Hand-over after the visit to the residence services company

They run front desks for student housing and build their own field equipment. They want a key vending gantry: a cabinet that stores room keys, fetches the one a resident asks for at night, and takes it back unaided. It stands in a locked staff room with its face in an opening to the lobby, so only staff reach its back, top and sides. They need 5 a year. It must be cheap, because each site is small.

**What it must do**
- Hold at least 500 steel keys, each 53 mm long, 24 mm across the bow and 2 mm thick.
- Carry 100 g per fetch, with anything that travels with the key.
- Hand over a key within 60 seconds, up to 60 times a day.
- Accept a returned key either face up.
- Let nothing fall when the power fails, and give staff a stop button.

**What it must fit**
- At most 1,050 mm wide, 550 mm deep and 1,750 mm high, with everything that sticks out or moves.
- At most 65 kg empty, for two people on a stair.
- 120 V mains, 150 W at most, in a dry, heated room.
- Their standard 9-inch touch screen: case 205 x 140 x 12 mm, with ears on a 229 x 100 mm hole pattern.
- People will lean on the front. The floor may be drilled.

**Who builds and mends it**
Their own workshop does light machine building. There is no money for moulds or dies, and bar stock comes by parcel, 1.25 m long at most. One technician with hand tools must be able to service it on site.

**Design reasoning**

**What 500 keys and 60 seconds ask for**

The payload is only 1 N. The hard parts are the number of places, the long vertical travel and the accuracy at the end of an outstretched arm. Bare keys come back in any attitude, so each key lives in a holder block with a tab that the gripper knows. The block is 146 x 37.4 x 11.5 mm. At about 0.42 N each, 500 filled blocks weigh 210 N.

**A shallow wall with the blocks' tails sticking out**

Full-depth cells would protect the blocks, but the fingers would have to enter them. Set 15 mm open, the two fingers stand 29 mm high, so rows would need a 32 mm pitch. Such a wall reaches about 540 places only in a cabinet at both the height and width limits, with nearly three times the plywood.

I make the cells 50.8 mm deep instead. The tails stand 65 mm out of them and the fingers never pass a shelf. Rows can then be 22.2 mm apart and columns 46.7 mm. A finger passes 1.7 mm from its own block and 2 mm from the next row's.

The wall has 54 shelves and 14 dividers of 3 mm plywood, slotted halfway into each other and glued: 53 x 13 = 689 cells. The gripper cannot get down to the lowest five rows, and two more lie behind the front ties. That leaves 46 x 13 = 598 places.

**Frame and panels**

The frame is 20 mm V-slot bar, sawn and tapped. Its grooves take nuts anywhere, which suits five machines a year. The posts are 1,219 + 305 mm because of the parcel limit, joined by M5 studs. Panels are laser-cut 6 mm MDF, doubled at the front below the openings. The top and one side stay open for service, which the locked room allows.

Free-standing, with its weight at mid-depth, the cabinet tips when the screen is pushed with 61 x 9.81 x 244 / 1,456 = 100 N. Three angles on the bottom members therefore take M6 floor anchors.

**Lifting: who carries the weight**

The beam with all it carries is estimated at 2.8 kg, or 27 N. A single rail would be cheaper, but 0.1 mm of play over a 50 mm block becomes 0.7 mm at the carriage's end stop, 341 mm out. Two supported 20 mm shafts, 432 mm apart, avoid that. They are stronger than the load needs, and the shafts alone weigh 6.9 kg.

A NEMA 17 stepper drives a 25-tooth, module 1 pinion on a fixed rack: 0.38 N m / 12.5 mm = 30 N. That would barely hold the gantry, and not at all without power. A larger motor with a brake would send the whole weight through the pinion and its printed housing. A bought spring balancer for 2 to 4 kg carries it instead, by a wire rope over two sheaves to a steel plate under the beam. The motor is left with friction and payload. The rope pays out an estimated 2.1 m of its 2.5 m at the bottom stop.

**Traverse along the beam**

The beam is a 20 x 40 mm bar, 750 mm long. The printed adapters hold its lower half, so the carriage's V wheels can run in the upper grooves. A 3 mm lead screw would have to turn at 67 rev/s for 200 mm/s, so I use a GT2 belt. It lies in the top groove and returns through the beam's hollow. The NEMA 14 motor gives 0.13 N m / 6.37 mm = 20 N. Bringing 0.72 kg to speed in 0.1 s takes 1.4 N; the rest is for rolling friction and the energy chain.

**Reach and grip**

A NEMA 11 motor with a Tr6 x 3 screw moves the gripper 152 mm along a 9 mm guide. Its thrust is 0.03 N m x 0.45 x 2π / 3 mm = 28 N. The stroke is 6 mm longer than the block, so a drawn block clears its neighbours' tails.

The two fingers close vertically, so the lower one carries the weight. They overlap the tab by 24 mm. The servo can give 10 N, shared by both fingers; held at about 7 N, each finger presses with 3.5 N. With 100 g centred in the block, 49 mm beyond the fingertips, the load makes 1 N x 49 mm = 49 N mm, and the grip resists 3.5 x 24 = 84 N mm. If the extra weight all lies in the key's pocket, the lever grows to about 80 mm and the margin is nearly gone. The controller stops the servo by its current, so it never stands at full stall.

**Out to the resident and back**

An upper shelf behind the panel carries the outlet, the return, the power supply and the controller. The gantry can pass it only at the far end of the beam, so the lift is released there only while the traverse's home sensor sees the carriage.

At the outlet the block is let go under a hood, to slide down a 21° ramp to the window. It slides only if friction stays below tan 21° = 0.38, which is to be tested on the painted board. The return slot, 38.1 x 12.7 mm, leads into a trough that rises 5°. The rise lifts the tail high enough for the slide to clear the shelf. Seat, tab and grooves are the same on both faces of the block, so either face may be up.

**How it is made**

At five a year no mould pays. Most brackets and housings are printed in PETG, laid so that bending runs along the layers where it matters. The gripper, the belt clamp, the traverse motor's mount and the idler's fork are sintered PA12. Plates and blocks are milled from aluminium where the wheels, the screw's bearing, its motor or the lead nut need true seats. Flat brackets are laser-cut from one 3 mm steel sheet. Motors, rail shafts and blocks, balancer, guide, servo and power supply are bought.

**Cables**

Twenty single fine-stranded wires run in one piece from the board through the lift's energy chain, and those for the carriage through a second one, with bend radii of 28 and 18 mm. They have no common sheath, which would not stand those bends. A free loop feeds the servo. The stop button cuts the drivers and the servo; the balancer still carries the lift.

**Assembly and service**

Slot nuts go in as the frame closes. Then come the rails and rack, and the beam with its bench-built carriage. The belt must be pushed into its clamp while the carriage is still partly off the beam, because the groove shuts the clamp's slot. The housing slides along the beam to set the gear mesh. The storage wall follows, then top members, balancer and panels. Through the open side a technician reaches the gantry with hex keys, spanners and a screwdriver.

**Check against the brief**

- 500 keys: met, 598 places.
- 100 g: met on paper by the drives, and by the grip with the weight centred in the block. With the extra weight at the key's end, about 80 of the grip's 84 N mm are used before acceleration counts. A grip nearer the servo's 10 N must be worked out and tested.
- 60 seconds: about 46 s at full speed for the farthest column, homing included. Acceleration comes on top; to be tested. The slow reach takes 15 s of it.
- 60 fetches a day: drivers are off between fetches. Motor heat in the printed housings is to be tested.
- Return either face up: met for the slot, the gripper and the cells. With the key's pocket downward, the return sensor looks partly into it, at a floor 6 mm away. A 5 mm range would fall short of that, so the sensor has one of 10 mm. That it sees the block, and stays quiet over an empty trough, is to be tested. Nothing stops a block being pushed in wrong end first; a label over the slot shows the tab going in first. Until the slot has a gate that only the tab opens, this stays open.
- Nothing falls: not shown for the lift. Its friction must hold the 1 N payload and the chain's changing weight; if that is measured too low, it needs a brake. Whether the unpowered servo keeps its grip is to be tested.
- Stop button: met; it breaks 2.5 A with a contact rated 10 A.
- Size: met. Width is 913 mm over the stop button, depth 494 mm, height 1,570 mm, or 1,595 mm over the gripper at its top stop, where the servo's lead loops a few centimetres higher.
- Mass: estimated 61 kg without the blocks, of which the front panel's second board and packing make 5.6 kg. That is close to the 65 kg allowed, so the finished cabinet is to be weighed.
- 120 V, 150 W: met; the board's fuse limits the 24 V side to 3 A, or 72 W.
- Screen: not met yet. The battens stand 229 - 24 = 205 mm apart, exactly the case's width, and must be narrower. The window is to be checked against the visible area.
- Leaning: met on paper by the front panel up to the upper tie. It spans 832 mm between the posts, and the blocks' noses stand 10 mm behind it. Even if a strip 500 mm high shares a push of 100 N, a single board would bend by 100 x 832³ / (48 x 3,000 x 500 x 6³ / 12) = 44 mm and press on the blocks. A second 6 mm board, glued to its face below the openings, cuts the bend to 44 / 2³ = 5.5 mm. Against a harder lean, two beech strips behind the panel prop it off the front ties, after 0.5 mm of play. The ties are 578 mm apart, and 300 N midway between them bends a strip 500 mm wide by 300 x 578³ / (48 x 3,000 x 500 x 12³ / 12) = 5.6 mm. The ties also carry the storage wall, so the blocks give way with them. Above the upper tie the next bar is 635 mm higher, and from 1,356 mm up the panel is single and cut away by the openings. Its bend there must be worked out, and may call for a third tie. Against tipping, the cabinet depends on the anchors being set on site. The stud joints in the posts are to be tested.
- Bar length: met, 1,219 mm at most.
- Hand-tool service: met for the screws, though a new balancer's rope also needs a hand swager for its end. How the belt is changed inside the cabinet is still to be worked out.
- Low cost: not costed; parts and labour must be priced before release.

Two other weak spots remain. The fingertips reach 233 mm ahead of the beam's middle, while the wheels' contact lines are only about 18 mm apart, so 0.1 mm of wheel play becomes 1.3 mm there, out of 1.7 mm. The eccentric spacers must be kept adjusted. Sag and the plywood's errors must be summed against the 0.4 mm left; if they exceed it, the fingers must open wider and the rows need a wider pitch. And the openings, 1.37 to 1.52 m above the floor, are too high for a wheelchair user. They must come down to 1,220 mm, the ADA's limit, or the buyer must say how such residents are served.

design.py (build123d, millimetres) builds the pieces and their assembly, and ends with product, the parts list, where each made piece names the folder of its shop programs. Its other words: bodies: what moves as one, the first standing still; joins: how the copies of a body hold; joints: a tree, each at 0 in the pose drawn; stops: copies that meet at the end of a range; couples: gears, screws, belts and cables; cables: drawn only; order: each copy with the way it comes from, and how far; show: about six seconds of the product at work; carries: the load of its use; yearly: how many are made in a year; spec: the ratings, loads, sizes and flows of such a product; drives: what moves each axis; tools: tool points with their payload. Part 1 of 4:

FILE: design.py
"""A key vending cabinet with a three-axis gantry and a two-finger gripper.

x runs from the user panel to the rear, y along the storage wall, z up. The top and the near side stand open.
"""

from math import acos, cos, degrees, pi, radians, sin, tan

from build123d import *


INCH = 25.4
UP, DOWN, FRONT, REAR, NEAR, FAR = (0, 0, 1), (0, 0, -1), (-1, 0, 0), (1, 0, 0), (0, -1, 0), (0, 1, 0)
SIDES = (-1, 1)

# Metric screws, ISO 261 and ISO 273
PITCH = {2: 0.4, 2.5: 0.45, 3: 0.5, 4: 0.7, 5: 0.8, 6: 1}
CLEAR = {2.5: 2.9, 3: 3.4, 4: 4.5, 5: 5.5, 6: 6.6}
SUNK_HEAD = 2.24  # ISO 10642 head over thread diameter
PILOT = {2.2: 1.8, 2.9: 2.3, 3: 2.55, 3.5: 2.5}  # thread-forming screws
CAPTIVE = {4: (8, 0.8), 5: (9, 1)}  # captive washers, ISO 10644
NUT_M3 = (5.5, 2.4)
LEAD_IN, SLIP, PLAY, PRESS = 0.3, 0.05, 0.02, 0.02
STRAP = 3.04  # steel sheet of all flat brackets
SAW_GAP = 0.5  # between sawn lengths, so that they can be set

# V-slot 20 series; the groove as half width and depth
BAR = 20
BAR_EDGE = 0.5
LIP, GROOVE_DEPTH = 1.8, 6.1
GROOVE = [(4.6, 0), (3.1, 1.5), (3.1, LIP), (5.5, LIP), (5.5, 3.4), (2.8, GROOVE_DEPTH)]
SLOT_NUT = [(2.95, 0.6), (2.95, LIP), (5, LIP), (5, 3.4), (3.5, 5)]
SLOT_NUT_LENGTH, SLOT_NUT_BALL = 10, (2, 3.7)  # a sprung ball holds each nut where it is put
GROOVE_CLIP, GROOVE_CLIP_LENGTH = [*GROOVE[:3], (3.5, LIP), (2.9, 2.8), (2.4, 2.8), (2.4, 0.8)], 20

# Frame
DEPTH, WIDTH = 456, 872
PANEL = 6
LOWER_POST, UPPER_POST = 48 * INCH, 12 * INCH
SILL = PANEL + BAR
SEAM = SILL + LOWER_POST
HEIGHT = SEAM + UPPER_POST + BAR
FRONT_X, REAR_X, POST_Y = BAR / 2, DEPTH - BAR / 2, (WIDTH - BAR) / 2
POSTS = [(x, s * POST_Y) for x in (FRONT_X, REAR_X) for s in SIDES] + [(REAR_X, 0)]
POST_TAP, STUD = 17, 30
FRONT_BOLTS, REAR_BOLTS = (-POST_Y, POST_Y), (-POST_Y, 0, POST_Y)
BOLT_POCKET = 9.3
SIDE_MEMBER = DEPTH - 2 * BAR
SIDE_MEMBER_Z = (SILL - BAR / 2, SEAM - BAR / 2)
REAR_TIES = (120, 1001)
CONNECTOR_LEG, CONNECTOR_SCREW = 25, 17  # hidden corner connectors
# Angles for the M6 floor anchors that are set on site
ANGLE, ANGLE_WALL, ANCHOR_LENGTH, ANCHOR_SCREWS, ANCHOR_HOLE = INCH, INCH / 8, 50, (-16, 16), 16
ANCHOR_X, ANCHOR_Y = 260, (-250, 250)

# Panels
CABINET = DEPTH + BAR + 2 * PANEL
CABINET_X = CABINET / 2 - PANEL
WALL_HEIGHT = HEIGHT - PANEL
PANEL_SINK = 0.6
DISPLAY_AT, DISPLAY_WINDOW = (85, 1456), (7.5 * INCH, 5 * INCH)
OUTLET_Y, OUTLET = -146, (3 * INCH, 2 * INCH)
RETURN_AT, RETURN_SLOT = (-291, 1437), (1.5 * INCH, 0.5 * INCH)
RETURN_LABEL, LABEL_RISE = (60, 25, 0.5), 30  # it shows that a block's tab goes in first
FLOOR_SCREWS = [(x, s * 300) for x in (FRONT_X, REAR_X) for s in SIDES]
# Cleats behind the front panel, strapped to the frame by screws from the rear
PANEL_CLEAT, PANEL_CLEAT_Y, PANEL_CLEAT_Z = (60, 25, BAR), -80, (100, 560, 1100, 1515)
CLEAT_SCREW, CLEAT_PILOT, PANEL_STRAP = (BAR + PANEL_CLEAT[1]) / 2, 17, 15
# A second board stiffens the front panel below its openings, and packing props it off the front ties
FRONT_BOARD, PACKING = (WIDTH, 1350), (600, 18, BAR - 0.5)
REAR_SCREWS = [(y, z) for z in REAR_TIES for y in (-390, -130, 130, 390)]
SIDE_SCREWS = [(x, z) for x in (FRONT_X, REAR_X) for z in (100, 790, 1480)]

# Upper shelf and outlet box
DECK_Z, DECK = 1368, (292, 625)
DECK_Y = BAR - WIDTH / 2 + 0.5
OUTLET_DEPTH = 128
# A hood shuts the box off from the shelf, and a ramp brings the block down to a lip at the window
HOOD, OUTLET_LIP, RAMP_ANGLE = (108, 104), (OUTLET[0], 10), 21
OUTLET_SIDE = [(0, 0), (OUTLET_DEPTH, 0), (OUTLET_DEPTH, OUTLET[1]), (HOOD[0], OUTLET[1]), HOOD, (0, HOOD[1])]
OUTLET_BACK, OUTLET_ROOF, OUTLET_RAMP = (OUTLET[0] + 2 * PANEL, OUTLET[1]), (HOOD[0], OUTLET[0] + 2 * PANEL), (126, OUTLET[0])
# A rising trough behind the return slot holds the block's tail out to the gripper
TROUGH, TROUGH_WALL, TROUGH_ANGLE = (96, 39, 8), 3, 5
PEDESTAL, PEDESTAL_SCREWS, TROUGH_SENSOR = (46, 16), (24, 38), 15
GUSSET, GUSSET_TIP, GUSSET_Y = (250, 60, 12), 10, (-200, 100)
LEDGER = (286, 20, 12)  # between the gussets
GUSSET_OUTLINE = [(0, 0), (0, -GUSSET[1]), (GUSSET[0], -GUSSET_TIP), (GUSSET[0], 0)]

# Storage wall
PLY = 3
PLY_SLOT = 3.15  # cross-halving slots
ROWS, ROW_PITCH = 54, 7 / 8 * INCH
COLUMNS, COLUMN_PITCH = 14, 46.7
SHELF_LENGTH, DIVIDER_LENGTH, CELL_DEPTH = 27.5 * INCH, 48 * INCH, 2 * INCH
STORE_X, STORE_Z = 2 * BAR, 681
SHELF_Z = [STORE_Z + (k - (ROWS - 1) / 2) * ROW_PITCH for k in range(ROWS)]
DIVIDER_Y = [(k - (COLUMNS - 1) / 2) * COLUMN_PITCH for k in range(COLUMNS)]
TIE_ROWS = (11, 37)
FRONT_TIES = [SHELF_Z[k] + ROW_PITCH / 2 for k in TIE_ROWS]
CLEAT = (COLUMN_PITCH - PLY - 0.1, ROW_PITCH - PLY - 0.1, 12)
CLEAT_COLUMNS = (0, 6, 12)

# Key blocks, which pass the return slot and lie in a cell either way up
BLOCK, BLOCK_X = (146, 37.4, 11.5), 10  # shorter than the reach's stroke, so that a drawn block passes the tails of the others
BLOCK_NOSE, BLOCK_EDGE = 3, 1.2
BLOCK_SEAT, BLOCK_SEAT_X = (52, 1.2), STORE_X + CELL_DEPTH / 2 - BLOCK_X  # it straddles the shelf, so that a knock can't shift it
BLOCK_TAB, TAB_MOUTH, TAB_WINDOW = (57, 30.2, 4), 36.2, (29, 28)  # its sloping cheeks centre on the fingers' edges
KEY_POCKET, KEY_X, KEY_Z, KEY_THICK = (56, 26), 16, 0.5, 2
KEY_TONGUE, KEY_SCOOP, PUSH_HOLE = (21, 12, 1.8), (20, 2.4), 16
MAGNET, MAGNET_X = (8, 3), 30
STOCKED_ROW, STOCKED_COLUMNS = 25, (5, 6, 7)

# Lift rails: SBR20, in lengths
RAIL_Y = 216
RAIL_LONG, RAIL_SHORT = 600, 300
RAIL_JOINTS = [SILL + RAIL_LONG + k * RAIL_SHORT for k in range(3)]
SHAFT_D, RAIL_CENTRE, RAIL_BASE, RAIL_FLANGE = 20, 27, 45, 5
RAIL_NECK, RAIL_WEB, RAIL_VEE = 10, 19, 15
RAIL_RECESS = (16, 11, 6.2)
RAIL_ROWS, RAIL_PITCH = 30, 150
RAIL_DOWEL = (12, 60)  # pressed in, they make one shaft of the four lengths
SHAFT_X = DEPTH - RAIL_CENTRE
# SBR20UU open block
SBR_WIDTH, SBR_WAIST, SBR_LENGTH, SBR_FACE, SBR_HEIGHT, SBR_HOLES, SBR_BUSH = 48, 45, 50, 23, 39, 35, 32
BUMPER, BUFFER, BUFFER_STUD = (6, 3), (10, 10), 15
BUFFER_Z = RAIL_JOINTS[-1] + 1.5 * RAIL_PITCH
RAIL_STRAP_EDGE = 9  # a strap ties each rail's top length to the top member
# The lift's home sensor looks at the far block's flank; its bracket slides in the groove to set the gap
BRACKET, BRACKET_SCREW, BRACKET_SENSOR, SENSOR_GAP = (24, 16, 8), 17, 5.5, 0.6

# A spring balancer on the far side member carries the gantry's weight, by a rope over two sheaves
ROPE_D, ROPE_Y, ROPE_STUD = 1.5, 18, (7, 20, 10)
SHEAVE, SHEAVE_GROOVE, SHEAVE_HUB, SHEAVE_DROP = (30, 8), 2, (5, 8.5, 10), 26
SHEAVE_R = (SHEAVE[0] + ROPE_D) / 2 - SHEAVE_GROOVE
ROPE_X, ROPE_Z = DEPTH - BAR - STRAP - SHEAVE_HUB[2] / 2, HEIGHT - BAR / 2 - SHEAVE_DROP + SHEAVE_R
SHEAVE_PLATE, SHEAVE_EDGE, SHEAVE_SCREWS = 40, 9, (-11, 11)
CORNER_ANGLE, CORNER_RADIUS = 45, 3.5
# The balancer's own rope runs in one piece to the stud, since no hook or splice would pass the sheaves
BALANCER, BALANCER_RISE, BALANCER_FOOT, BALANCER_SCREWS = (140, 48), 73, (190, 18, 3), (-85, 85)
BALANCER_X = ROPE_X - (ROPE_Z - SEAM - BALANCER_RISE) * tan(radians(CORNER_ANGLE))

# Lift link; its origin is the middle of the beam's lower front edge
BEAM_LENGTH, BEAM_HEIGHT = 750, 2 * BAR
BEAM_HOLLOW, BEAM_TAP = [(2.8, -6.1), (6.2, -2.7), (8.2, -2.7), (8.2, 2.7), (6.2, 2.7), (2.8, 6.1)], 10  # the belt returns through it
ADAPTER_DEPTH = 51
BEAM_X, BEAM_Z = SHAFT_X - SBR_FACE - ADAPTER_DEPTH, 796
CRADLE, CRADLE_FLOOR, UPSTAND = 23, 11.4, 8
UPSTAND_TOP, REBATE_X = 19.5, 35
UPSTAND_HOLES = (-14, 0, 14)
DRIVER_NOTCH = 7.5  # way for the key to the upper block screws
WEB_WIDTH = 23
ADAPTER_SEAT, ADAPTER_POCKET, SLEEVE, SLEEVE_FLANGE = 7, 10.6, (6.2, 8), (10, 1)
ROPE_SCREWS, ROPE_EDGE = (ROPE_Y, ROPE_Y + BAR), 7.5  # the rope's plate under the beam

# Rack and pinion, module 1
PRESSURE_ANGLE = 20
MODULE, PINION_TEETH, BACKLASH, LIFT_BACKLASH = 1, 25, 0.1, 0.3
RACK_TEETH, RACK_LENGTHS = 64, 7
RACK_LENGTH = RACK_TEETH * pi * MODULE
RACK_THICK, RACK_WIDE = 5 / 16 * INCH, 3 / 4 * INCH
RACK_LINE = -12
RACK_HOLES, RACK_SINK = (RACK_LENGTH / 4, RACK_LENGTH * 3 / 4), 0.6
PINION_Y, PINION_Z = RACK_LINE - MODULE * PINION_TEETH / 2, -5
PINION_FACE, PINION_HUB, PINION_AT = 9, (12, 5.5), 2.5

# Stepper motors, as side, length and hole pattern, with 5 mm shafts and 22 mm pilots
NEMA17, NEMA14, NEMA11 = (42, 38, 31), (35, 34, 26), (28, 28.5, 23)
MOTOR_SHAFT, SHAFT_FLAT, LIFT_SHAFT, TRAVERSE_SHAFT = 5, 0.5, 22, 20
MOTOR_PILOT, MOTOR_RECESS, MOTOR_TAP, GROMMET = (22, 2), (22.1, 2.2), 5, (7, 8, 2)

# Lift housing
HOUSING_WIDTH, HOUSING_TOP, HOUSING_BOTTOM = 62, 16, -33.6
HOUSING_DEPTH = 71
HOUSING_LIP, HOUSING_BACK = 8, 4.5
HOUSING_ROOM = (40.5, 47)
HOUSING_WINDOW, HOUSING_WINDOW_X = 22.4, 40
HOUSING_BORE, HOUSING_SLOT = 32, 13
HOUSING_SINK = 0.5  # countersinks for the motor
RIB_GAPS, RIB_GAP = (-17.5, 0, 17.5), 8.4
CLAMP_WASHER = (18, 5 / 16 * INCH, 3)  # spreads a screw's load on the plastic

# Belt tensioner; its origin is on the beam's front face, at the far end of the upper groove
FITTING_START, FITTING_END, FITTING_PLATE, FITTING_HEIGHT = -11, 32, 4, 21
FITTING_SLOT, FITTING_SCREW = (25, 5.5), -5
FITTING_POCKET, FITTING_BRIDGE = (29, 10, 1), (5, 2.5)
YOKE, YOKE_TAP = (19, INCH / 4, 3 / 4 * INCH), 8
YOKE_Y = FITTING_END - YOKE[1] / 2
YOKE_SCREWS = [(YOKE_Y, s * 6.5) for s in SIDES]
KNOB, KNOB_LOBES, KNOB_SCREW = (18, 6), 6, 12

# GT2 belt on 20 teeth, in the beam's top groove; its motor slides behind the tensioner, and its idler is on the near end
BELT_PITCH, BELT_WIDTH, BELT_BACK, BELT_TOOTH, BELT_X = 2, 6, 0.63, 0.75, 9.5
PULLEY_TEETH, PULLEY_D, PULLEY_FACE, PULLEY_FLANGE, PULLEY_HUB, PULLEY_Y = 20, 12.22, 7, (16, 1), 8, 11.5
MOUNT_PLATE, MOUNT_END, MOUNT_BOTTOM, MOUNT_TAIL, MOUNT_RIB = 5, 36, -39, -46, 10
MOUNT_SCREWS, MOUNT_SLIDE, MOUNT_ARM, MOUNT_LEADS = (-36, -20), 2, (20, 4.5, 14), (6, -25, 7)
SENSOR, SENSOR_TAIL = (8, 23, 7.4), 2.8  # home sensors and the return's sensor
MOUNT_SENSOR = (29.5, -9.5, -10.5)  # a rear wheel's nut passes 1 above it
IDLER_FLANGE, IDLER_HUB, IDLER_Y = (18, 0.8), (3, 5, 9.6), -14
FORK_BASE, FORK_BOTTOM, FORK_CHEEK, FORK_TONGUE = 4, -17, 14, (4, 5, 5.8)
FORK_HEAD, FORK_SCREW = (8.5, 1.5), 10  # M5 suits the V-slot bar's 4.2 core; the low head lies in the base, clear of the idler

# Energy chains, 10 x 15 inside: one hangs from the far side member, one lies on a tray behind the beam
CHAIN, CHAIN_END, CHAIN_FLOOR, CHAIN_HOLES = (21, 14), 22, 2.5, (5, 13)
LIFT_BEND, TRAVERSE_BEND = 28, 18
LIFT_CHAIN_Y, TRAVERSE_CHAIN_Y = 24.5, -8
HANGER, HANGER_FOOT, HANGER_SCREWS = (5, 46, 45), (34, 19, 8), (-22, -9)
TRAY, TRAY_X, TRAY_Y, TRAY_POST = (3 / 4 * INCH, 3), 47, (-32, 345), SBR_LENGTH / 2
CHAIN_ARM, CHAIN_ARM_Y, CHAIN_ARM_SCREWS = 3 / 4 * INCH, (-30, -6), [(-18, -12), (-11, -12)]

# Traverse link; its origin is the middle of the carriage plate's underside
TRAVERSE_Y, TRAVERSE_END = -163, 341
PLATE, PLATE_THICK, PLATE_CORNER, PLATE_GAP = 50, 6, 4, 1.5
NOTCH, NOTCH_ROUND = (6.6, 2.8, 2.3), 2
# Mini V wheel
WHEEL_D, WHEEL_WIDTH, WHEEL_VEE, MR105 = 15.2, 8.8, 1.5, (5, 10, 4)
WHEEL_SEAT, WHEEL_LAND = MR105[1] - 2 * PRESS, 8.6
WHEEL_X, WHEEL_Y = (BAR + WHEEL_D + WHEEL_WIDTH) / 2 - WHEEL_VEE - GROOVE[0][0] + PLAY, 15
SPACER, SHIM = (10, 6), (5, 8, 1)
ECCENTRIC, ECCENTRIC_COLLAR, ECCENTRIC_FLATS = 0.8, (7.1, 2.5), 8
AXLE_HEAD, AXLE_LENGTH, AXLE_SINK = (9, 1.5), 25, 2
AXLE_HOLES, AXLE_POCKETS = (5.1, 7.2), (9.5, 11)
# The belt's ends are pushed sideways into the clamp's toothed slot; the clamp is also the end stop
CLAMP_LENGTH, CLAMP_PLAY, CLAMP_RIB, CLAMP_SCREWS = BEAM_LENGTH - 2 * TRAVERSE_END, 0.35, 0.8, [(0, s * 9) for s in SIDES]
CLAMP_BOSS, CLAMP_POCKET = (5.4, 3.5), 5.7  # two bosses stand in the plate and take the belt's pull
CHAIN_ARM_Z = TRAY_POST + TRAY[1] + 2 * TRAVERSE_BEND - BEAM_HEIGHT - PLATE_GAP
# Riser
RISER, RISER_MOUTH, ARM = 25, 30, 6.4
RISER_ROOM = (37.3, 21)
RISER_SCREWS = [(21.2, -6), (-21.2, 6), (6.5, -21.2), (-6.5, 21.2)]
RISER_SINK = 2
P_CLIP, P_CLIP_AT = (4.5, 8, 8), (-18, 16)  # grips the carriage's leads

# Reach slide; its origin is the middle of the base's lower rear edge
SLIDE_X = 0.5
BASE_LENGTH, BASE_WIDTH, BASE_HEIGHT, BASE_WALL, BASE_FLOOR = 184, 30, 12.7, 2.5, 6
BASE_SCREWS = [(x, s * 9) for x in (-154, -30) for s in SIDES]
HOLD_DOWNS = [(-11.5, y) for _, y in BASE_SCREWS[:2]]  # through the riser's roof; they carry the overhang
END_SCREWS, END_TAP = [(s * 10, 3.4) for s in SIDES], 7.5
END_PLATE, NOSE_HEIGHT, MOTOR_PLATE_HEIGHT, PLATE_ROUND, NOSE_EDGE = 5.5, 28, 35, 1.5, 0.5
SCREW_Z, SCREW_D, SCREW_ROOT, SCREW_LEAD = 21, 6, 4.4, 3
B683, NOSE_POCKET, NOSE_RELIEF, BEARING_RELIEF, SCREW_HOLE = (3, 7, 3), 3, 5, 0.5, 7
NEMA11_RECESS, LAMINATION = (10, 3), 1.5
SLIDE_SENSOR_X, SENSOR_TAP = -21, 6  # the nut carriage passes 0.5 from the sensor
# MGN9C guide
GUIDE, GUIDE_SEAT, GUIDE_HOLES, GUIDE_SINK = (180, 9, 6.5), 4.5, (-12, -92, -172), 3.5
RUNNER, RUNNER_TOP, RUNNER_HOLES, RUNNER_TAP, RUNNER_SHIFT = (29, 20, 8), 14.5, (10, 15), 3, 1
NUT_BLOCK, NUT_CORNER = (32, 29, 13.5), 0.5
LEAD_NUT, NUT_LOCK, NUT_DIMPLE = (10, 15), 4.5, (3.1, 1)  # a set screw stands in the nut's dimple
REACH_X = -110.5

# Gripper; its origin is the middle of the body's rear face
FOOT, FOOT_FLANGE, FOOT_WEB, FOOT_HEIGHT = (27.6, 27.4), 3.5, 6, 18.5
FOOT_LUG, LUG_SCREWS = (17, 12.5), [(s * 5, -16) for s in SIDES]
GRIPPER_Z = 43
BODY_REAR, BODY_FRONT = (27.4, 41, 6), (33, 54, 7)
BODY_NECK, BODY_LENGTH, BODY_WALL = 9, 32, 2
SADDLE_TOP = -18.7
BODY_NOTCH = (6, 8)
LID, LID_THICK, LID_SCREWS = (24.4, 38, 4.5), 2, (17, 30.6)
DISC, DISC_BORE, DISC_HOLES = (24, 3), 8, (3.5, 17)
HEAD, HEAD_THICK, HEAD_BACK, HEAD_LIP = (39.2, 59, 9.5), 11, 3.4, 2.2
HEAD_EYE, HEAD_SCALLOP, HEAD_SCALLOPS = 6, 3.5, (21, 32)
HEAD_SINK, HEAD_SCREWS = 2, [(-12, 15.5), (12, -15.5)]
CHANNEL, CHANNEL_MOUTH = (6.6, 17.2), (9, 15)
GRIP_TEETH, GRIP_PLAY, GRIP_TRAVEL = 16, 0.2, 22
FINGER_GAP, BLADE, BLADE_RELIEF = 46, (36, 30, 3.5), (8, 7)
FINGER_RIB, FINGER_RACK_END, BLADE_BEVEL = (8, 3.5), 6, (3, 1)
GRIP_PIN, GRIP_PIN_Y, GRIP_PIN_STAND = (2, 8), 13.2, 1.8
# MG90S servo
SERVO, SERVO_OFFSET, SERVO_DOME = (22.5, 12.2, 22.8), 5.3, (11.6, 4)
SERVO_TABS, SERVO_HOLES, SERVO_TAB, SERVO_TAB_DROP = 32.4, 27.8, 2.4, 4.3
SERVO_X, SPLINE, SERVO_LEAD = -29, (4.8, 20, 4.4), (2.4, 3.8, 2.5)
SERVO_PILLAR, SERVO_ASIDE = (6.4, 20, 7), 4  # the servo goes in beside its place, so that its lead passes the pillar
HORN_HUB, HORN_ARMS, HORN_FLOOR, HORN_SEAT = (7, 5), (10.4, 4, 1.5), 1, 2.6

# Electrics
BOARD, BOARD_CORNER, BOARD_AT, BOARD_HOLES, BOARD_LIFT = (120, 90, 1.6), 3, (85, -50), (112, 82), 6
SOCKETS = {"supply": (-44, 36), "stop": (-28, 36), "home": (-8, 38), "display": (8, 38), "return": (21, 38), "gantry": (50, 0)}
COVER_WALL, COVER_ROOM, COVER_POST, COVER_WELL, COVER_VENT = 1.8, 26, 10.4, (6.2, 2), (1.6, 14)
USB_Y, USB_WAY = -23, (14, 14)
COVER_WAYS = {"supply": (6, 6), "stop": (6, 6), "home": (11, 7), "display": (13, 7), "return": (10, 7), "gantry": (12, 36)}
SUPPLY, SUPPLY_AT, SUPPLY_HOLES = (63, 171, 37.5), (75, 105), (40, 183)
SCREEN, SCREEN_EARS, BATTEN = (205, 140, 12), (229, 100), (24, 140, 12)
INLET_AT, INLET_CUTOUT, INLET_HOLES = (75, 1400), (27.5, 47.5), 40
INLET_DEPTH, INLET_FLANGE = 34, 2.5
STOP_AT, STOP_HOLE, STOP_DEPTH = (75, 1490), 22.4, 42
EARTH_Z, EARTH_PLATE, EARTH_LUG, EARTH_WASHER = 1350, (18, 2), 1, (5.3, 11, 1.5)
TRUNK_D, LEAD_D, HARNESS_D, CLIP_WALL = 8, 3, 5, 3
TRUNK_X, TRUNK_CLIP_Y, TRUNK_CLIPS = 125, (60, 190), (150, 260)
LEAD_X, LEAD_CLIPS = 85, (150, 480, 810, 1130)
BEAM_CLIPS = (60, 145, 270, 315)  # in the beam's lower rear groove
GRIPPER_ARCH = 105  # slack for the reach


def at(origin, normal=UP, x_dir=None):
    """A place whose z is the normal."""
    return Location(Plane(origin, x_dir=x_dir, z_dir=normal))


def grid(x, y):
    """The four corners of a centred hole pattern."""
    return [(i * x / 2, j * y / 2) for i in SIDES for j in SIDES]


def motor_holes(motor):
    return grid(motor[2], motor[2])


def raised(places, height):
    return [place * Pos(0, 0, height) for place in places]


def both_sides(half):
    """An outline that is symmetric about its second axis, from one half."""
    return list(half) + [(-u, v) for u, v in reversed(half)]


BELOW, ABOVE = (Align.CENTER, Align.CENTER, Align.MAX), (Align.CENTER, Align.CENTER, Align.MIN)


def bore(d, depth):
    Cylinder(d / 2, depth, align=BELOW, mode=Mode.SUBTRACT)


def boss(d, height):
    Cylinder(d / 2, height, align=ABOVE)


def seat(d, depth):
    """A bore with a lead-in."""
    bore(d, depth)
    Cone(d / 2, d / 2 + LEAD_IN, LEAD_IN, align=BELOW, mode=Mode.SUBTRACT)


def spigot(d, height):
    """A boss with a lead-in."""
    boss(d, height - LEAD_IN)
    with Locations((0, 0, height)):
        Cone(d / 2, d / 2 - LEAD_IN, LEAD_IN, align=BELOW)


def tapped(d, depth):
    """A blind thread, drilled 1.6 pitches deeper."""
    bore(d, depth)
    bore(d - PITCH[d], depth + 1.6 * PITCH[d])


def countersunk(d, depth, sink=0, head=SUNK_HEAD):
    bore(CLEAR[d], depth)
    radius = head * d / 2 + sink
    Cone(0, radius, radius, align=BELOW, mode=Mode.SUBTRACT)


def turned(profile):
    """Revolves (diameter, z) corners about z."""
    with BuildSketch(Plane.XZ) as section:
        Polygon(*[(d / 2, z) for d, z in profile], align=None)
    revolve(section.sketch, Axis.Z)


def drawn(points, plane=Plane.XY):
    """A sketch of one outline on a plane."""
    with BuildSketch(plane) as sketch:
        Polygon(*points, align=None)
    return sketch.sketch


def octagon(side, corner):
    half = side / 2
    return both_sides([(half - corner, -half), (half, corner - half), (half, half - corner), (half - corner, half)])


def vslot_outline(cells=1):
    """V-slot section, 20 wide and 20 times cells high."""
    points = []
    for turn, (length, reach) in enumerate([(1, cells), (cells, 1)] * 2):
        side = [(length * BAR / 2 - BAR_EDGE, 0)]
        for k in range(length):
            side += [(u + BAR * ((length - 1) / 2 - k), d) for u, d in both_sides(GROOVE)]
        side = [(u, reach * BAR / 2 - d) for u, d in side + [(BAR_EDGE - length * BAR / 2, 0)]]
        for _ in range(turn):
            side = [(-v, u) for u, v in side]
        points += side
    return points


def gear_sketch(module, teeth, backlash, shift=0, plane=Plane.XY):
    """Involute teeth, the first on x."""
    angle, pitch = radians(PRESSURE_ANGLE), module * teeth / 2
    base, tip, root = pitch * cos(angle), pitch + module * (1 + shift), pitch - module * (1.25 - shift)
    half = (module * (pi / 2 + 2 * shift * tan(angle)) - backlash) / (2 * pitch) + tan(angle) - angle
    start = max(base, root)
    radii = [start + (tip - start) * (k / 4) ** 1.5 for k in range(5)]
    flank = [(r, half - tan(acos(min(base / r, 1))) + acos(min(base / r, 1))) for r in radii]
    with BuildSketch(plane) as gear:
        with BuildLine():
            for k in range(teeth):
                def spot(r, a):
                    return r * cos(a + 2 * pi * k / teeth), r * sin(a + 2 * pi * k / teeth)
                foot = flank[0][1]
                for s in SIDES:
                    Spline(*[spot(r, s * a) for r, a in flank])
                    if root < base:
                        Line(spot(root, s * foot), spot(base, s * foot))
                ThreePointArc(spot(tip, -flank[-1][1]), spot(tip, 0), spot(tip, flank[-1][1]))
                ThreePointArc(spot(root, foot), spot(root, pi / teeth), spot(root, 2 * pi / teeth - foot))
        make_face()
    return gear.sketch


def rack_gap(module, backlash):
    """One tooth space about the pitch line, as (along, toward the tips)."""
    half, slope = (pi * module / 2 + backlash) / 2, tan(radians(PRESSURE_ANGLE))
    return both_sides([(half + v * slope, v) for v in (-1.25 * module, 1.1 * module)])


def thread_groove(root, outer, floor, angle, lead):
    """One right-hand turn of a trapezoidal groove, starting on x at z = 0."""
    flare = (outer - root) / 2 * tan(radians(angle / 2))
    corners = [(root / 2, -floor / 2), (outer / 2, -floor / 2 - flare), (outer / 2, floor / 2 + flare), (root / 2, floor / 2)]
    with BuildPart() as groove:
        with BuildLine() as path:
            Helix(lead, lead, root / 2)
        sweep(drawn(corners, Plane.XZ), path.line, is_frenet=True)
    return groove.part


# ---------------------------------------------------------------- frame and panels

def make_post(length):
    with BuildPart() as post:
        extrude(drawn(vslot_outline()), length)
        with Locations(at((0, 0, 0), DOWN), at((0, 0, length))):
            tapped(5, POST_TAP)
    return post.part


def make_lower_post():
    return make_post(LOWER_POST)


def make_upper_post():
    return make_post(UPPER_POST)


def make_cross_member(bolts):
    with BuildPart() as member:
        extrude(drawn(vslot_outline(), Plane.XZ), WIDTH / 2, both=True)
        with Locations(*[(0, y, BAR / 2) for y in bolts]):
            bore(CLEAR[5], BAR)
            bore(BOLT_POCKET, GROOVE_DEPTH)
    return member.part


def make_front_member():
    return make_cross_member(FRONT_BOLTS)


def make_rear_member():
    return make_cross_member(REAR_BOLTS)


def make_side_member():
    with BuildPart() as member:
        extrude(drawn(vslot_outline()), SIDE_MEMBER)
    return member.part


def angle_outline(leg, corner, ways):
    """An equal angle whose legs run these ways from its corner."""
    section = [(0, 0), (leg, 0), (leg, ANGLE_WALL), (ANGLE_WALL, ANGLE_WALL), (ANGLE_WALL, leg), (0, leg)]
    return [(corner[0] + ways[0] * u, corner[1] + ways[1] * v) for u, v in section]


def make_anchor_angle():
    """Its origin is on the bar's face, x along the groove and y up."""
    with BuildPart() as angle:
        extrude(drawn(angle_outline(ANGLE, (-BAR / 2, 0), (1, 1)), Plane.YZ), ANCHOR_LENGTH / 2, both=True)
        with Locations(*[(x, 0, ANGLE_WALL) for x in ANCHOR_SCREWS]):
            bore(CLEAR[5], ANGLE_WALL)
        with Locations(at((0, -BAR / 2, ANCHOR_HOLE), NEAR)):
            bore(CLEAR[6], ANGLE_WALL)
    return angle.part


def strip(width, start, end, corner=2):
    """The outline of a strip along y, with its corners cut off."""
    return both_sides([(width / 2 - corner, start), (width / 2, start + corner), (width / 2, end - corner), (width / 2 - corner, end)])


def make_flat(outline, holes):
    """A bracket of flat steel sheet."""
    with BuildPart() as flat:
        with BuildSketch():
            Polygon(*outline, align=None)
            for spot, d in holes:
                with Locations(spot):
                    Circle(d / 2, mode=Mode.SUBTRACT)
        extrude(amount=STRAP, dir=UP)
    return flat.part


PANEL_STRAP_FLAT = dict(outline=strip(PANEL_STRAP, -PANEL_STRAP / 2, CLEAT_SCREW + PANEL_STRAP / 2), holes=[((0, y), CLEAR[4]) for y in (0, CLEAT_SCREW)])


def make_panel_strap():
    return make_flat(**PANEL_STRAP_FLAT)


def make_panel(size, centre, screws, windows=(), holes=()):
    """A fibreboard sheet with its outer face at z = 0."""
    with BuildPart() as panel:
        with BuildSketch():
            with Locations(centre):
                Rectangle(*size)
            for spot, window in windows:
                with Locations(spot):
                    Rectangle(*window, mode=Mode.SUBTRACT)
            for spot, d in holes:
                with Locations(spot):
                    Circle(d / 2, mode=Mode.SUBTRACT)
        extrude(amount=-PANEL)
        if screws:
            with Locations(*screws):
                countersunk(4, PANEL, PANEL_SINK)
    return panel.part


def flipped(spots):
    """The same places seen from the other face of a sheet."""
    return [(-u, v) for u, v in spots]


WALL_Z = PANEL + WALL_HEIGHT / 2
ANCHOR_SPOTS = [(BAR + ANCHOR_HOLE, y) for y in ANCHOR_Y] + [(ANCHOR_X, WIDTH / 2 - BAR - ANCHOR_HOLE)]
FLOOR_PANEL = dict(size=(CABINET, WIDTH + 2 * PANEL), centre=(CABINET_X, 0), screws=FLOOR_SCREWS, holes=[((x, -y), 8) for x, y in ANCHOR_SPOTS])
FRONT_PANEL = dict(size=(WIDTH, WALL_HEIGHT), centre=(0, WALL_Z), screws=[],
                   windows=list(zip(flipped([DISPLAY_AT, (OUTLET_Y, DECK_Z + OUTLET[1] / 2), RETURN_AT]), (DISPLAY_WINDOW, OUTLET, RETURN_SLOT))))
REAR_PANEL = dict(size=(WIDTH, WALL_HEIGHT), centre=(0, WALL_Z), screws=REAR_SCREWS)
INLET_SCREWS = [(INLET_AT[0] + s * INLET_HOLES / 2, INLET_AT[1]) for s in SIDES]
SIDE_PANEL = dict(size=(CABINET, WALL_HEIGHT), centre=(-CABINET_X, WALL_Z), screws=flipped(SIDE_SCREWS),
                  windows=list(zip(flipped([INLET_AT]), [INLET_CUTOUT])),
                  holes=list(zip(flipped([STOP_AT, *INLET_SCREWS]), (STOP_HOLE, CLEAR[3], CLEAR[3]))))


def make_floor():
    return make_panel(**FLOOR_PANEL)


def make_front_panel():
    return make_panel(**FRONT_PANEL)


def make_rear_panel():
    return make_panel(**REAR_PANEL)


def make_side_panel():
    return make_panel(**SIDE_PANEL)


BOARD_SCREWS = [(BOARD_AT[0] + x, BOARD_AT[1] + y) for x, y in grid(*BOARD_HOLES)]
SUPPLY_SCREWS = [(SUPPLY_AT[0] + x, SUPPLY_AT[1] + y) for x, y in grid(*SUPPLY_HOLES)]
TROUGH_SCREWS = [(x, RETURN_AT[0]) for x in PEDESTAL_SCREWS]


def make_upper_shelf():
    with BuildPart() as shelf:
        with BuildSketch():
            with Locations((0, DECK_Y)):
                Rectangle(*DECK, align=Align.MIN)
            with Locations(*BOARD_SCREWS, *SUPPLY_SCREWS, *TROUGH_SCREWS):
                Circle(CLEAR[3] / 2, mode=Mode.SUBTRACT)
        extrude(amount=PANEL)
    return shelf.part


def make_shelf_gusset():
    with BuildPart() as gusset:
        extrude(drawn(GUSSET_OUTLINE), GUSSET[2])
    return gusset.part


def make_slab(length, width, thick):
    with BuildPart() as slab:
        with BuildSketch():
            Rectangle(length, width)
        extrude(amount=thick)
    return slab.part


def make_shelf_ledger():
    return make_slab(*LEDGER)


def make_front_board():
    return make_slab(*FRONT_BOARD, PANEL)


def make_panel_packing():
    return make_slab(*PACKING)


def make_outlet_side():
    with BuildPart() as side:
        extrude(drawn(OUTLET_SIDE), PANEL)
    return side.part


def make_outlet_back():
    return make_slab(*OUTLET_BACK, PANEL)


def make_outlet_roof():
    return make_slab(*OUTLET_ROOF, PANEL)


def make_outlet_ramp():
    return make_slab(*OUTLET_RAMP, PANEL)


def make_outlet_lip():
    return make_slab(*OUTLET_LIP, PANEL)


def trough_floor(x):
    """Its height over the return slot's middle; it starts from the slot's outer lower edge."""
    return (x + PANEL) * tan(radians(TROUGH_ANGLE)) - RETURN_SLOT[1] / 2


TROUGH_SENSOR_AT = (TROUGH_SENSOR, PEDESTAL[1] / 2, trough_floor(TROUGH_SENSOR) - 1 - SENSOR[1] + SENSOR_TAIL)


def make_return_trough():
    """Its origin is the middle of the return slot, on the panel's inner face."""
    length, width, height = TROUGH
    start, end, foot = trough_floor(0), trough_floor(length), DECK_Z - RETURN_AT[1]
    with BuildPart() as trough:
        extrude(drawn([(0, start - TROUGH_WALL), (length, end - TROUGH_WALL), (length, end + height), (0, start + height)], Plane.XZ),
                width / 2 + TROUGH_WALL, both=True)
        extrude(drawn([(0, foot), (PEDESTAL[0], foot), (PEDESTAL[0], foot / 2), (length, end - TROUGH_WALL), (0, start - TROUGH_WALL)], Plane.XZ),
                PEDESTAL[1] / 2, both=True)
        extrude(drawn([(0, start), (length, end), (length, end + height), (0, start + height)], Plane.XZ), width / 2, both=True, mode=Mode.SUBTRACT)
        # The sensor looks up through the floor
        with BuildSketch(Plane.XY.offset(start - TROUGH_WALL)):
            with Locations(TROUGH_SENSOR_AT[:2]):
                Rectangle(SENSOR[0] + 1, SENSOR[2] + 0.6, align=(Align.CENTER, Align.MIN))
        extrude(amount=height, mode=Mode.SUBTRACT)
        with Locations(at(TROUGH_SENSOR_AT, FAR), *[at((x, 0, foot), DOWN) for x in PEDESTAL_SCREWS]):
            bore(PILOT[2.9], 12)
    return trough.part


def make_display_batten():
    with BuildPart() as batten:
        with BuildSketch():
            Rectangle(*BATTEN[:2])
        extrude(amount=BATTEN[2])
        with Locations(*[(0, s * SCREEN_EARS[1] / 2, BATTEN[2]) for s in SIDES]):
            bore(PILOT[3.5], BATTEN[2])
    return batten.part


def make_comb(length, pitch, slots):
    """A plywood strip with half-depth cross slots that open toward -y."""
    with BuildPart() as comb:
        with BuildSketch():
            Rectangle(length, CELL_DEPTH)
            with GridLocations(pitch, 0, slots, 1):
                Rectangle(PLY_SLOT, CELL_DEPTH / 2, align=(Align.CENTER, Align.MAX), mode=Mode.SUBTRACT)
        extrude(amount=PLY / 2, both=True)
    return comb.part


def make_storage_shelf():
    return make_comb(SHELF_LENGTH, COLUMN_PITCH, COLUMNS)


def make_divider():
    return make_comb(DIVIDER_LENGTH, ROW_PITCH, ROWS)


def make_wall_cleat():
    with BuildPart() as cleat:
        with BuildSketch():
            Rectangle(*CLEAT[:2])
            Circle(CLEAR[4] / 2, mode=Mode.SUBTRACT)
        extrude(amount=CLEAT[2])
    return cleat.part


def make_panel_cleat():
    """Its rear face is z = 0."""
    with BuildPart() as cleat:
        Box(*PANEL_CLEAT, align=BELOW)
        bore(PILOT[3.5], CLEAT_PILOT)
    return cleat.part


POCKET_END = BLOCK_NOSE + KEY_POCKET[0]


def make_key_block():
    """Its origin is the middle of its nose."""
    length, width, height = BLOCK
    seat, top = BLOCK_SEAT[0] / 2, height / 2
    with BuildPart() as block:
        Box(*BLOCK, align=(Align.MIN, Align.CENTER, Align.CENTER))
        chamfer(block.edges().filter_by(Axis.Y), BLOCK_EDGE)
        for s in SIDES:
            extrude(drawn([(0, s * width / 2), (BLOCK_NOSE, s * width / 2), (0, s * (width / 2 - BLOCK_NOSE))]), height, both=True, mode=Mode.SUBTRACT)
            # Seat for the shelf, and the groove that a finger closes into
            recess = both_sides([(seat, top - BLOCK_SEAT[1]), (seat + BLOCK_SEAT[1], top)])
            extrude(drawn([(BLOCK_SEAT_X + u, s * v) for u, v in recess], Plane.XZ), width, both=True, mode=Mode.SUBTRACT)
            groove = both_sides([(BLOCK_TAB[1] / 2, s * BLOCK_TAB[2] / 2), (TAB_MOUTH / 2, s * top)])
            extrude(drawn(groove, Plane.YZ.offset(length)), BLOCK_TAB[0], dir=FRONT, mode=Mode.SUBTRACT)
        with BuildSketch():
            with Locations((length - BLOCK_TAB[0], 0)):
                Rectangle(*TAB_WINDOW, align=(Align.MIN, Align.CENTER))
        extrude(amount=height, both=True, mode=Mode.SUBTRACT)
        with BuildSketch(Plane.XY.offset(KEY_Z)):
            with Locations((BLOCK_NOSE, 0)):
                RectangleRounded(*KEY_POCKET, 3, align=(Align.MIN, Align.CENTER))
        extrude(amount=top, mode=Mode.SUBTRACT)
        # A tongue lies over the blade; a finger pushes the bow up through the hole, and the key slides out over the scoop
        with Locations((POCKET_END, 0, top - BLOCK_SEAT[1])):
            Box(*KEY_TONGUE, align=(Align.MAX, Align.CENTER, Align.MAX))
        with Locations((0, 0, KEY_Z + KEY_SCOOP[1])):
            Box(2 * KEY_X, KEY_SCOOP[0], top, align=ABOVE, mode=Mode.SUBTRACT)
        with Locations((KEY_X, 0, KEY_Z)):
            bore(PUSH_HOLE, height)
        with Locations((MAGNET_X, 0, KEY_Z)):
            bore(MAGNET[0] + 0.2, MAGNET[1])
    return block.part


# ---------------------------------------------------------------- lift

def support_outline():
    """SBR20 support about the shaft's axis, its base toward +y."""
    apex = SHAFT_D / 2 / cos(radians(RAIL_VEE))
    mouth, floor, deep = RAIL_RECESS
    foot = RAIL_CENTRE - RAIL_FLANGE
    return [(0, apex)] + both_sides([
        (RAIL_NECK / 2, apex - RAIL_NECK / 2 * tan(radians(RAIL_VEE))), (RAIL_WEB / 2, foot), (RAIL_BASE / 2, foot),
        (RAIL_BASE / 2, RAIL_CENTRE), (mouth / 2, RAIL_CENTRE), (floor / 2, RAIL_CENTRE - deep)])


def rail_stations(length):
    return [RAIL_PITCH * (k + 0.5) for k in range(length // RAIL_PITCH)]


def flange_stations(length):
    """The long support has one more pair of holes, at the lower tie."""
    return rail_stations(length) + [REAR_TIES[0] - SILL] * (length == RAIL_LONG)


def make_rail_support(length):
    with BuildPart() as support:
        extrude(drawn(support_outline()), length - SAW_GAP, dir=UP)
        with Locations(*[at((0, RAIL_CENTRE, z), FAR) for z in rail_stations(length)]):
            bore(CLEAR[6], RAIL_CENTRE)
        with Locations(*[at((s * RAIL_ROWS / 2, RAIL_CENTRE, z), FAR) for z in flange_stations(length) for s in SIDES]):
            bore(CLEAR[5], RAIL_FLANGE)
    return support.part


def make_long_support():
    return make_rail_support(RAIL_LONG)


def make_short_support():
    return make_rail_support(RAIL_SHORT)


RAIL_STRAP_SPAN = HEIGHT - BAR / 2 - BUFFER_Z
RAIL_STRAP_FLAT = dict(outline=strip(RAIL_BASE, -RAIL_STRAP_SPAN - RAIL_STRAP_EDGE, RAIL_STRAP_EDGE),
                       holes=[((s * RAIL_ROWS / 2, y), CLEAR[5]) for s in SIDES for y in (0, -RAIL_STRAP_SPAN)])


def make_rail_strap():
    return make_flat(**RAIL_STRAP_FLAT)


def make_rack():
    """Along z, its pitch line at y = 0 and its teeth toward -y."""
    with BuildPart() as rack:
        with BuildSketch(Plane.YZ):
            with Locations((-MODULE, SAW_GAP / 2)):
                Rectangle(RACK_WIDE, RACK_LENGTH - SAW_GAP, align=Align.MIN)
            with Locations(*[(0, k * pi * MODULE) for k in range(RACK_TEETH + 1)]):
                Polygon(*[(-v, u) for u, v in rack_gap(MODULE, 0)], align=None, mode=Mode.SUBTRACT)
        extrude(amount=RACK_THICK)
        with Locations(*[at((0, -RACK_LINE, z), FRONT) for z in RACK_HOLES]):
            countersunk(4, RACK_THICK, RACK_SINK)
    return rack.part


def make_sensor_bracket():
    """Its origin is on the bar's face, at its screw; y is up, and the sensor sits on its -x end."""
    with BuildPart() as bracket:
        with BuildSketch():
            with Locations((-BRACKET_SCREW, BAR / 2)):
                Rectangle(*BRACKET[:2], align=(Align.MIN, Align.MAX))
            Circle(CLEAR[4] / 2, mode=Mode.SUBTRACT)
        extrude(amount=BRACKET[2])
        with Locations(at((-BRACKET_SCREW, BRACKET_SENSOR, SENSOR[0] / 2), FRONT)):
            bore(PILOT[2.9], BAR / 2)
    return bracket.part


SHEAVE_FLAT = dict(outline=strip(SHEAVE_PLATE, -SHEAVE_DROP - SHEAVE_EDGE, SHEAVE_EDGE),
                   holes=[(spot, CLEAR[5]) for spot in [(0, -SHEAVE_DROP), *[(x, 0) for x in SHEAVE_SCREWS]]])


def make_sheave_plate():
    return make_flat(**SHEAVE_FLAT)


# The corner sheave's plane cuts the first one's along the rope
CORNER_SETBACK = SHEAVE_HUB[2] / 2 * tan(radians(CORNER_ANGLE / 2))
CORNER_FOLD, CORNER_AXLE = SHEAVE_DROP - SHEAVE_R + CORNER_SETBACK, SHEAVE_R + CORNER_SETBACK
CORNER_SEAT = Pos(0, -CORNER_FOLD, STRAP) * Rot(-CORNER_ANGLE, 0, 0) * Pos(0, -CORNER_AXLE, 0)

def make_corner_bracket():
    """Its origin is on the bar's face, x along the groove and y up."""
    inner, outer = (-CORNER_FOLD, STRAP), (-CORNER_FOLD - STRAP * tan(radians(CORNER_ANGLE / 2)), 0)
    tip = [tuple((CORNER_SEAT * Pos(0, -SHEAVE_EDGE, z)).position)[1:] for z in (0, -STRAP)]
    with BuildPart() as bracket:
        with BuildSketch(Plane.YZ):
            Polygon((SHEAVE_EDGE, 0), (SHEAVE_EDGE, STRAP), inner, *tip, outer, align=None)
            for corner, radius in ((inner, CORNER_RADIUS), (outer, CORNER_RADIUS + STRAP)):
                fillet(vertices().sort_by_distance(corner)[0], radius)
        extrude(amount=SHEAVE_PLATE / 2, both=True)
        with Locations(CORNER_SEAT, *[Pos(x, 0, STRAP) for x in SHEAVE_SCREWS]):
            bore(CLEAR[5], STRAP)
    return bracket.part


def make_chain_hanger():
    """Its origin is under the side member's groove, on the face that takes the chain."""
    with BuildPart() as hanger:
        with Locations((HANGER[0], HANGER_FOOT[1] / 2, 0)):
            Box(*HANGER, align=Align.MAX)
            Box(*HANGER_FOOT, align=Align.MAX)
        with Locations(*[(x, 0, 0) for x in HANGER_SCREWS]):
            bore(CLEAR[4], HANGER_FOOT[2])
        with Locations(*[at((0, BEAM_LENGTH / 2 + LIFT_CHAIN_Y - POST_Y, z - HANGER[2]), FRONT) for z in CHAIN_HOLES]):
            bore(CLEAR[3], HANGER[0])
    return hanger.part


def make_beam():
    with BuildPart() as beam:
        with BuildSketch():
            Polygon(*vslot_outline(2), align=None)
            Polygon(*both_sides(BEAM_HOLLOW), align=None, mode=Mode.SUBTRACT)
        extrude(amount=BEAM_LENGTH / 2, both=True)
        with Locations((0, BAR / 2, BEAM_LENGTH / 2)):
            tapped(5, BEAM_TAP)
    return beam.part


ROPE_REACH, ROPE_PLATE_Y = ROPE_X - BEAM_X, (ROPE_SCREWS[0] - ROPE_EDGE, ROPE_SCREWS[1] + ROPE_EDGE)
ROPE_FLAT = dict(
    outline=[(0, ROPE_PLATE_Y[0]), (ROPE_REACH + ROPE_EDGE / 2, ROPE_PLATE_Y[0]), *[(ROPE_REACH + ROPE_EDGE, ROPE_Y + s * ROPE_EDGE / 2) for s in SIDES],
             (TRAY_X + ROPE_EDGE, ROPE_PLATE_Y[1]), (0, ROPE_PLATE_Y[1])],
    holes=[((ROPE_REACH, ROPE_Y), CLEAR[5]), *[((x, y), CLEAR[d]) for x, d in ((BAR / 2, 4), (TRAY_X, 3)) for y in ROPE_SCREWS]])


def make_rope_plate():
    return make_flat(**ROPE_FLAT)


TRAY_HOLES = [TRAVERSE_CHAIN_Y - y for y in CHAIN_HOLES]


def make_chain_tray():
    """It stands on two posts, and farther along it lies on the beam adapter."""
    with BuildPart() as tray:
        with Locations((0, TRAY_Y[0], 0)):
            Box(TRAY[0], TRAY_Y[1] - TRAY_Y[0], TRAY[1], align=(Align.CENTER, Align.MIN, Align.MIN))
        with Locations(*[(0, y, TRAY[1]) for y in ROPE_SCREWS]):
            countersunk(3, TRAY[1])
        with Locations(*[(0, y, TRAY[1]) for y in TRAY_HOLES]):
            bore(CLEAR[3], TRAY[1])
    return tray.part


def make_beam_adapter():
    half = SBR_LENGTH / 2
    with BuildPart() as adapter:
        extrude(drawn([
            (-UPSTAND, -CRADLE_FLOOR), (CRADLE, -CRADLE_FLOOR), (CRADLE, -half), (ADAPTER_DEPTH, -half), (ADAPTER_DEPTH, half),
            (REBATE_X, half), (REBATE_X, UPSTAND_TOP), (CRADLE, UPSTAND_TOP), (CRADLE, 0), (0, 0), (0, UPSTAND_TOP), (-UPSTAND, UPSTAND_TOP),
        ], Plane.XZ), SBR_WIDTH / 2, both=True)
        extrude(drawn([(-UPSTAND, -CRADLE_FLOOR), (CRADLE, -half), (CRADLE, -CRADLE_FLOOR)], Plane.XZ), WEB_WIDTH / 2, both=True)
        with Locations(*[at((CRADLE, y, z), FRONT) for y, z in grid(SBR_HOLES, SBR_HOLES)]):
            bore(SLEEVE[1] + 0.2, ADAPTER_DEPTH - CRADLE)
        with Locations(*[at((CRADLE, s * SBR_HOLES / 2, SBR_HOLES / 2), FRONT) for s in SIDES]):
            bore(ADAPTER_POCKET, ADAPTER_DEPTH - CRADLE - ADAPTER_SEAT)
        with Locations(*[at((-UPSTAND, s * SBR_HOLES / 2, SBR_HOLES / 2), FRONT) for s in SIDES]):
            bore(DRIVER_NOTCH, UPSTAND)
        with Locations(*[at((-UPSTAND, y, BAR / 2), FRONT) for y in UPSTAND_HOLES]):
            bore(CLEAR[4], UPSTAND)
    return adapter.part


def make_lift_housing():
    """Its origin is on the beam's lower front edge, level with the pinion in y."""
    room_end, floor = HOUSING_DEPTH - HOUSING_BACK, PINION_Z - NEMA17[0] / 2 - 0.5
    with BuildPart() as housing:
        extrude(drawn([(0, 0), (0, -HOUSING_LIP), (BAR, HOUSING_BOTTOM), (HOUSING_DEPTH, HOUSING_BOTTOM), (HOUSING_DEPTH, HOUSING_TOP),
                       (BAR, HOUSING_TOP), (BAR, 0)], Plane.XZ), HOUSING_WIDTH / 2, both=True)
        with BuildSketch(Plane.XY.offset(floor)):
            with Locations((room_end, 0)):
                Rectangle(*HOUSING_ROOM, align=(Align.MAX, Align.CENTER))
        extrude(amount=HOUSING_TOP - floor, mode=Mode.SUBTRACT)
        # Gaps between the ribs, for the screws into the beam
        with BuildSketch(Plane.XY.offset(-HOUSING_LIP)):
            with Locations(*[(BAR / 2, y) for y in RIB_GAPS]):
                Rectangle(BAR, RIB_GAP)
        extrude(amount=HOUSING_BOTTOM, mode=Mode.SUBTRACT)
        with Locations(*[(BAR / 2, y, 0) for y in RIB_GAPS]):
            bore(CLEAR[4], HOUSING_LIP)
        # Window for the motor's leads
        with BuildSketch(Plane.XZ):
            with Locations((HOUSING_WINDOW_X, PINION_Z)):
                Rectangle(HOUSING_WINDOW, HOUSING_WINDOW)
        extrude(amount=HOUSING_WIDTH, mode=Mode.SUBTRACT)
        # NEMA 17 face
        with BuildSketch(Plane.YZ.offset(room_end)):
            with Locations((0, PINION_Z)):
                Circle(HOUSING_BORE / 2)
                Rectangle(HOUSING_SLOT, NEMA17[0], align=(Align.CENTER, Align.MIN))
        extrude(amount=HOUSING_BACK, mode=Mode.SUBTRACT)
        with Locations(*[at((HOUSING_DEPTH, y, PINION_Z + z), REAR) for y, z in motor_holes(NEMA17)]):
            countersunk(3, HOUSING_BACK, HOUSING_SINK)
    return housing.part


def make_clamp_washer():
    with BuildPart() as washer:
        Box(*CLAMP_WASHER, align=ABOVE)
        Hole(CLEAR[4] / 2)
    return washer.part


# One set screw stands on the shaft's flat, the other square to it
PINION_LOCKS = [at((0, 0, PINION_HUB[1] / 2), way) for way in (FAR, REAR)]


def make_lift_pinion():
    with BuildPart() as pinion:
        boss(*PINION_HUB)
        extrude(gear_sketch(MODULE, PINION_TEETH, LIFT_BACKLASH, plane=Plane.XY.offset(PINION_HUB[1])), PINION_FACE)
        with Locations(at((0, 0, 0), DOWN)):
            seat(MOTOR_SHAFT, PINION_HUB[1] + PINION_FACE)
        with Locations(*raised(PINION_LOCKS, PINION_HUB[0] / 2)):
            bore(3, PINION_HUB[0] / 2)
    return pinion.part


# ---------------------------------------------------------------- traverse

def make_end_fitting():
    """Its step bears on the beam's end; its bridge over the belt stops the carriage."""
    yoke = FITTING_END - YOKE[1]
    with BuildPart() as fitting:
        extrude(drawn([(-FITTING_PLATE, FITTING_START), (0, FITTING_START), (0, 0), (FITTING_PLATE, 0), (FITTING_PLATE, yoke),
                       (0, yoke), (0, FITTING_END), (-FITTING_PLATE, FITTING_END)]), FITTING_HEIGHT / 2, both=True)
        with Locations((0, 0, FITTING_HEIGHT / 2)):
            Box(YOKE[0], *FITTING_BRIDGE, align=(Align.MIN, Align.MIN, Align.MAX))
        for size, depth in ((FITTING_SLOT, FITTING_PLATE), (FITTING_POCKET[:2], FITTING_POCKET[2])):
            with BuildSketch(Plane.YZ.offset(-FITTING_PLATE)):
                with Locations((FITTING_SCREW + (FITTING_SLOT[0] - FITTING_SLOT[1]) / 2, 0)):
                    SlotOverall(*size)
            extrude(amount=depth, mode=Mode.SUBTRACT)
        with Locations(*[at((-FITTING_PLATE, y, z), FRONT) for y, z in YOKE_SCREWS]):
            bore(CLEAR[3], FITTING_PLATE)
    return fitting.part


def make_tension_yoke():
    """The knob bears on it and draws the motor's mount outward."""
    with BuildPart() as yoke:
        with Locations((0, YOKE_Y, 0)):
            Box(*YOKE, align=(Align.MIN, Align.CENTER, Align.CENTER))
        with Locations(*[at((0, y, z), FRONT) for y, z in YOKE_SCREWS]):
            tapped(3, YOKE_TAP)
        with Locations(at((BELT_X, FITTING_END, 0), FAR)):
            bore(CLEAR[3], YOKE[1])
    return yoke.part


def make_motor_mount():
    """Its origin is the tensioner's. It slides on the beam's lower rear edge."""
    under, back, start = BAR / 2 - BEAM_HEIGHT, BAR + MOUNT_PLATE, PULLEY_Y - NEMA14[0] / 2
    ledge = MOUNT_SENSOR[2] - SENSOR[2]
    with BuildPart() as mount:
        extrude(drawn([(MOUNT_TAIL, under - MOUNT_PLATE), (0, under - MOUNT_PLATE), (LIFT_CHAIN_Y - CHAIN[0] / 2, MOUNT_BOTTOM), (MOUNT_END, MOUNT_BOTTOM),
                       (MOUNT_END, -NEMA14[0] / 2), (start + NEMA14[0], 0), (start + NEMA14[0], NEMA14[0] / 2), (start, NEMA14[0] / 2),
                       (start, under + MOUNT_RIB), (MOUNT_TAIL, under + MOUNT_RIB)], Plane.YZ.offset(BAR)), MOUNT_PLATE, dir=REAR)
        with BuildSketch(Plane.XY.offset(under)):
            Rectangle(BAR, -MOUNT_TAIL, align=(Align.MIN, Align.MAX))
            with Locations(*[(BAR / 2, y) for y in MOUNT_SCREWS]):
                SlotCenterToCenter(2 * MOUNT_SLIDE, CLEAR[4], rotation=90, mode=Mode.SUBTRACT)
        extrude(amount=-MOUNT_PLATE)
        # Arm behind the pulley, with a pocket for the knob's nut
        with Locations((BAR, MOUNT_ARM[0], 0)):
            Box(BAR - FITTING_PLATE - 0.5, *MOUNT_ARM[1:], align=(Align.MAX, Align.MIN, Align.CENTER))
        with BuildSketch(Plane.XZ.offset(-MOUNT_ARM[0])):
            with Locations((BELT_X, 0)):
                RegularPolygon(NUT_M3[0] / 2 + 0.1, 6, major_radius=False)
        extrude(amount=-NUT_M3[1], mode=Mode.SUBTRACT)
        with Locations(at((BELT_X, MOUNT_ARM[0], 0), NEAR)):
            bore(CLEAR[3], MOUNT_ARM[1])
        # Ledge for the home sensor
        with BuildSketch(Plane.XY.offset(ledge)):
            with Locations((back, MOUNT_SENSOR[1])):
                Rectangle(2 * (MOUNT_SENSOR[0] - back), 2 * (start - MOUNT_SENSOR[1]), align=(Align.MIN, Align.CENTER))
        extrude(amount=under - MOUNT_PLATE - ledge)
        with Locations((*MOUNT_SENSOR[:2], ledge)):
            bore(PILOT[2.9], 11)
        # NEMA 14 face, a way for the leads, and the chain's screws
        with Locations(at((back, PULLEY_Y, 0), REAR)):
            seat(MOTOR_PILOT[0] + 0.3, MOUNT_PLATE)
        with Locations(*[at((BAR, PULLEY_Y + y, z), FRONT) for y, z in motor_holes(NEMA14)]):
            countersunk(3, MOUNT_PLATE, HOUSING_SINK)
        with Locations(at((BAR, *MOUNT_LEADS[:2]), FRONT)):
            bore(MOUNT_LEADS[2], MOUNT_PLATE)
        with Locations(*[at((BAR, LIFT_CHAIN_Y, MOUNT_BOTTOM + z), FRONT) for z in CHAIN_HOLES]):
            bore(CLEAR[3], MOUNT_PLATE)
    return mount.part
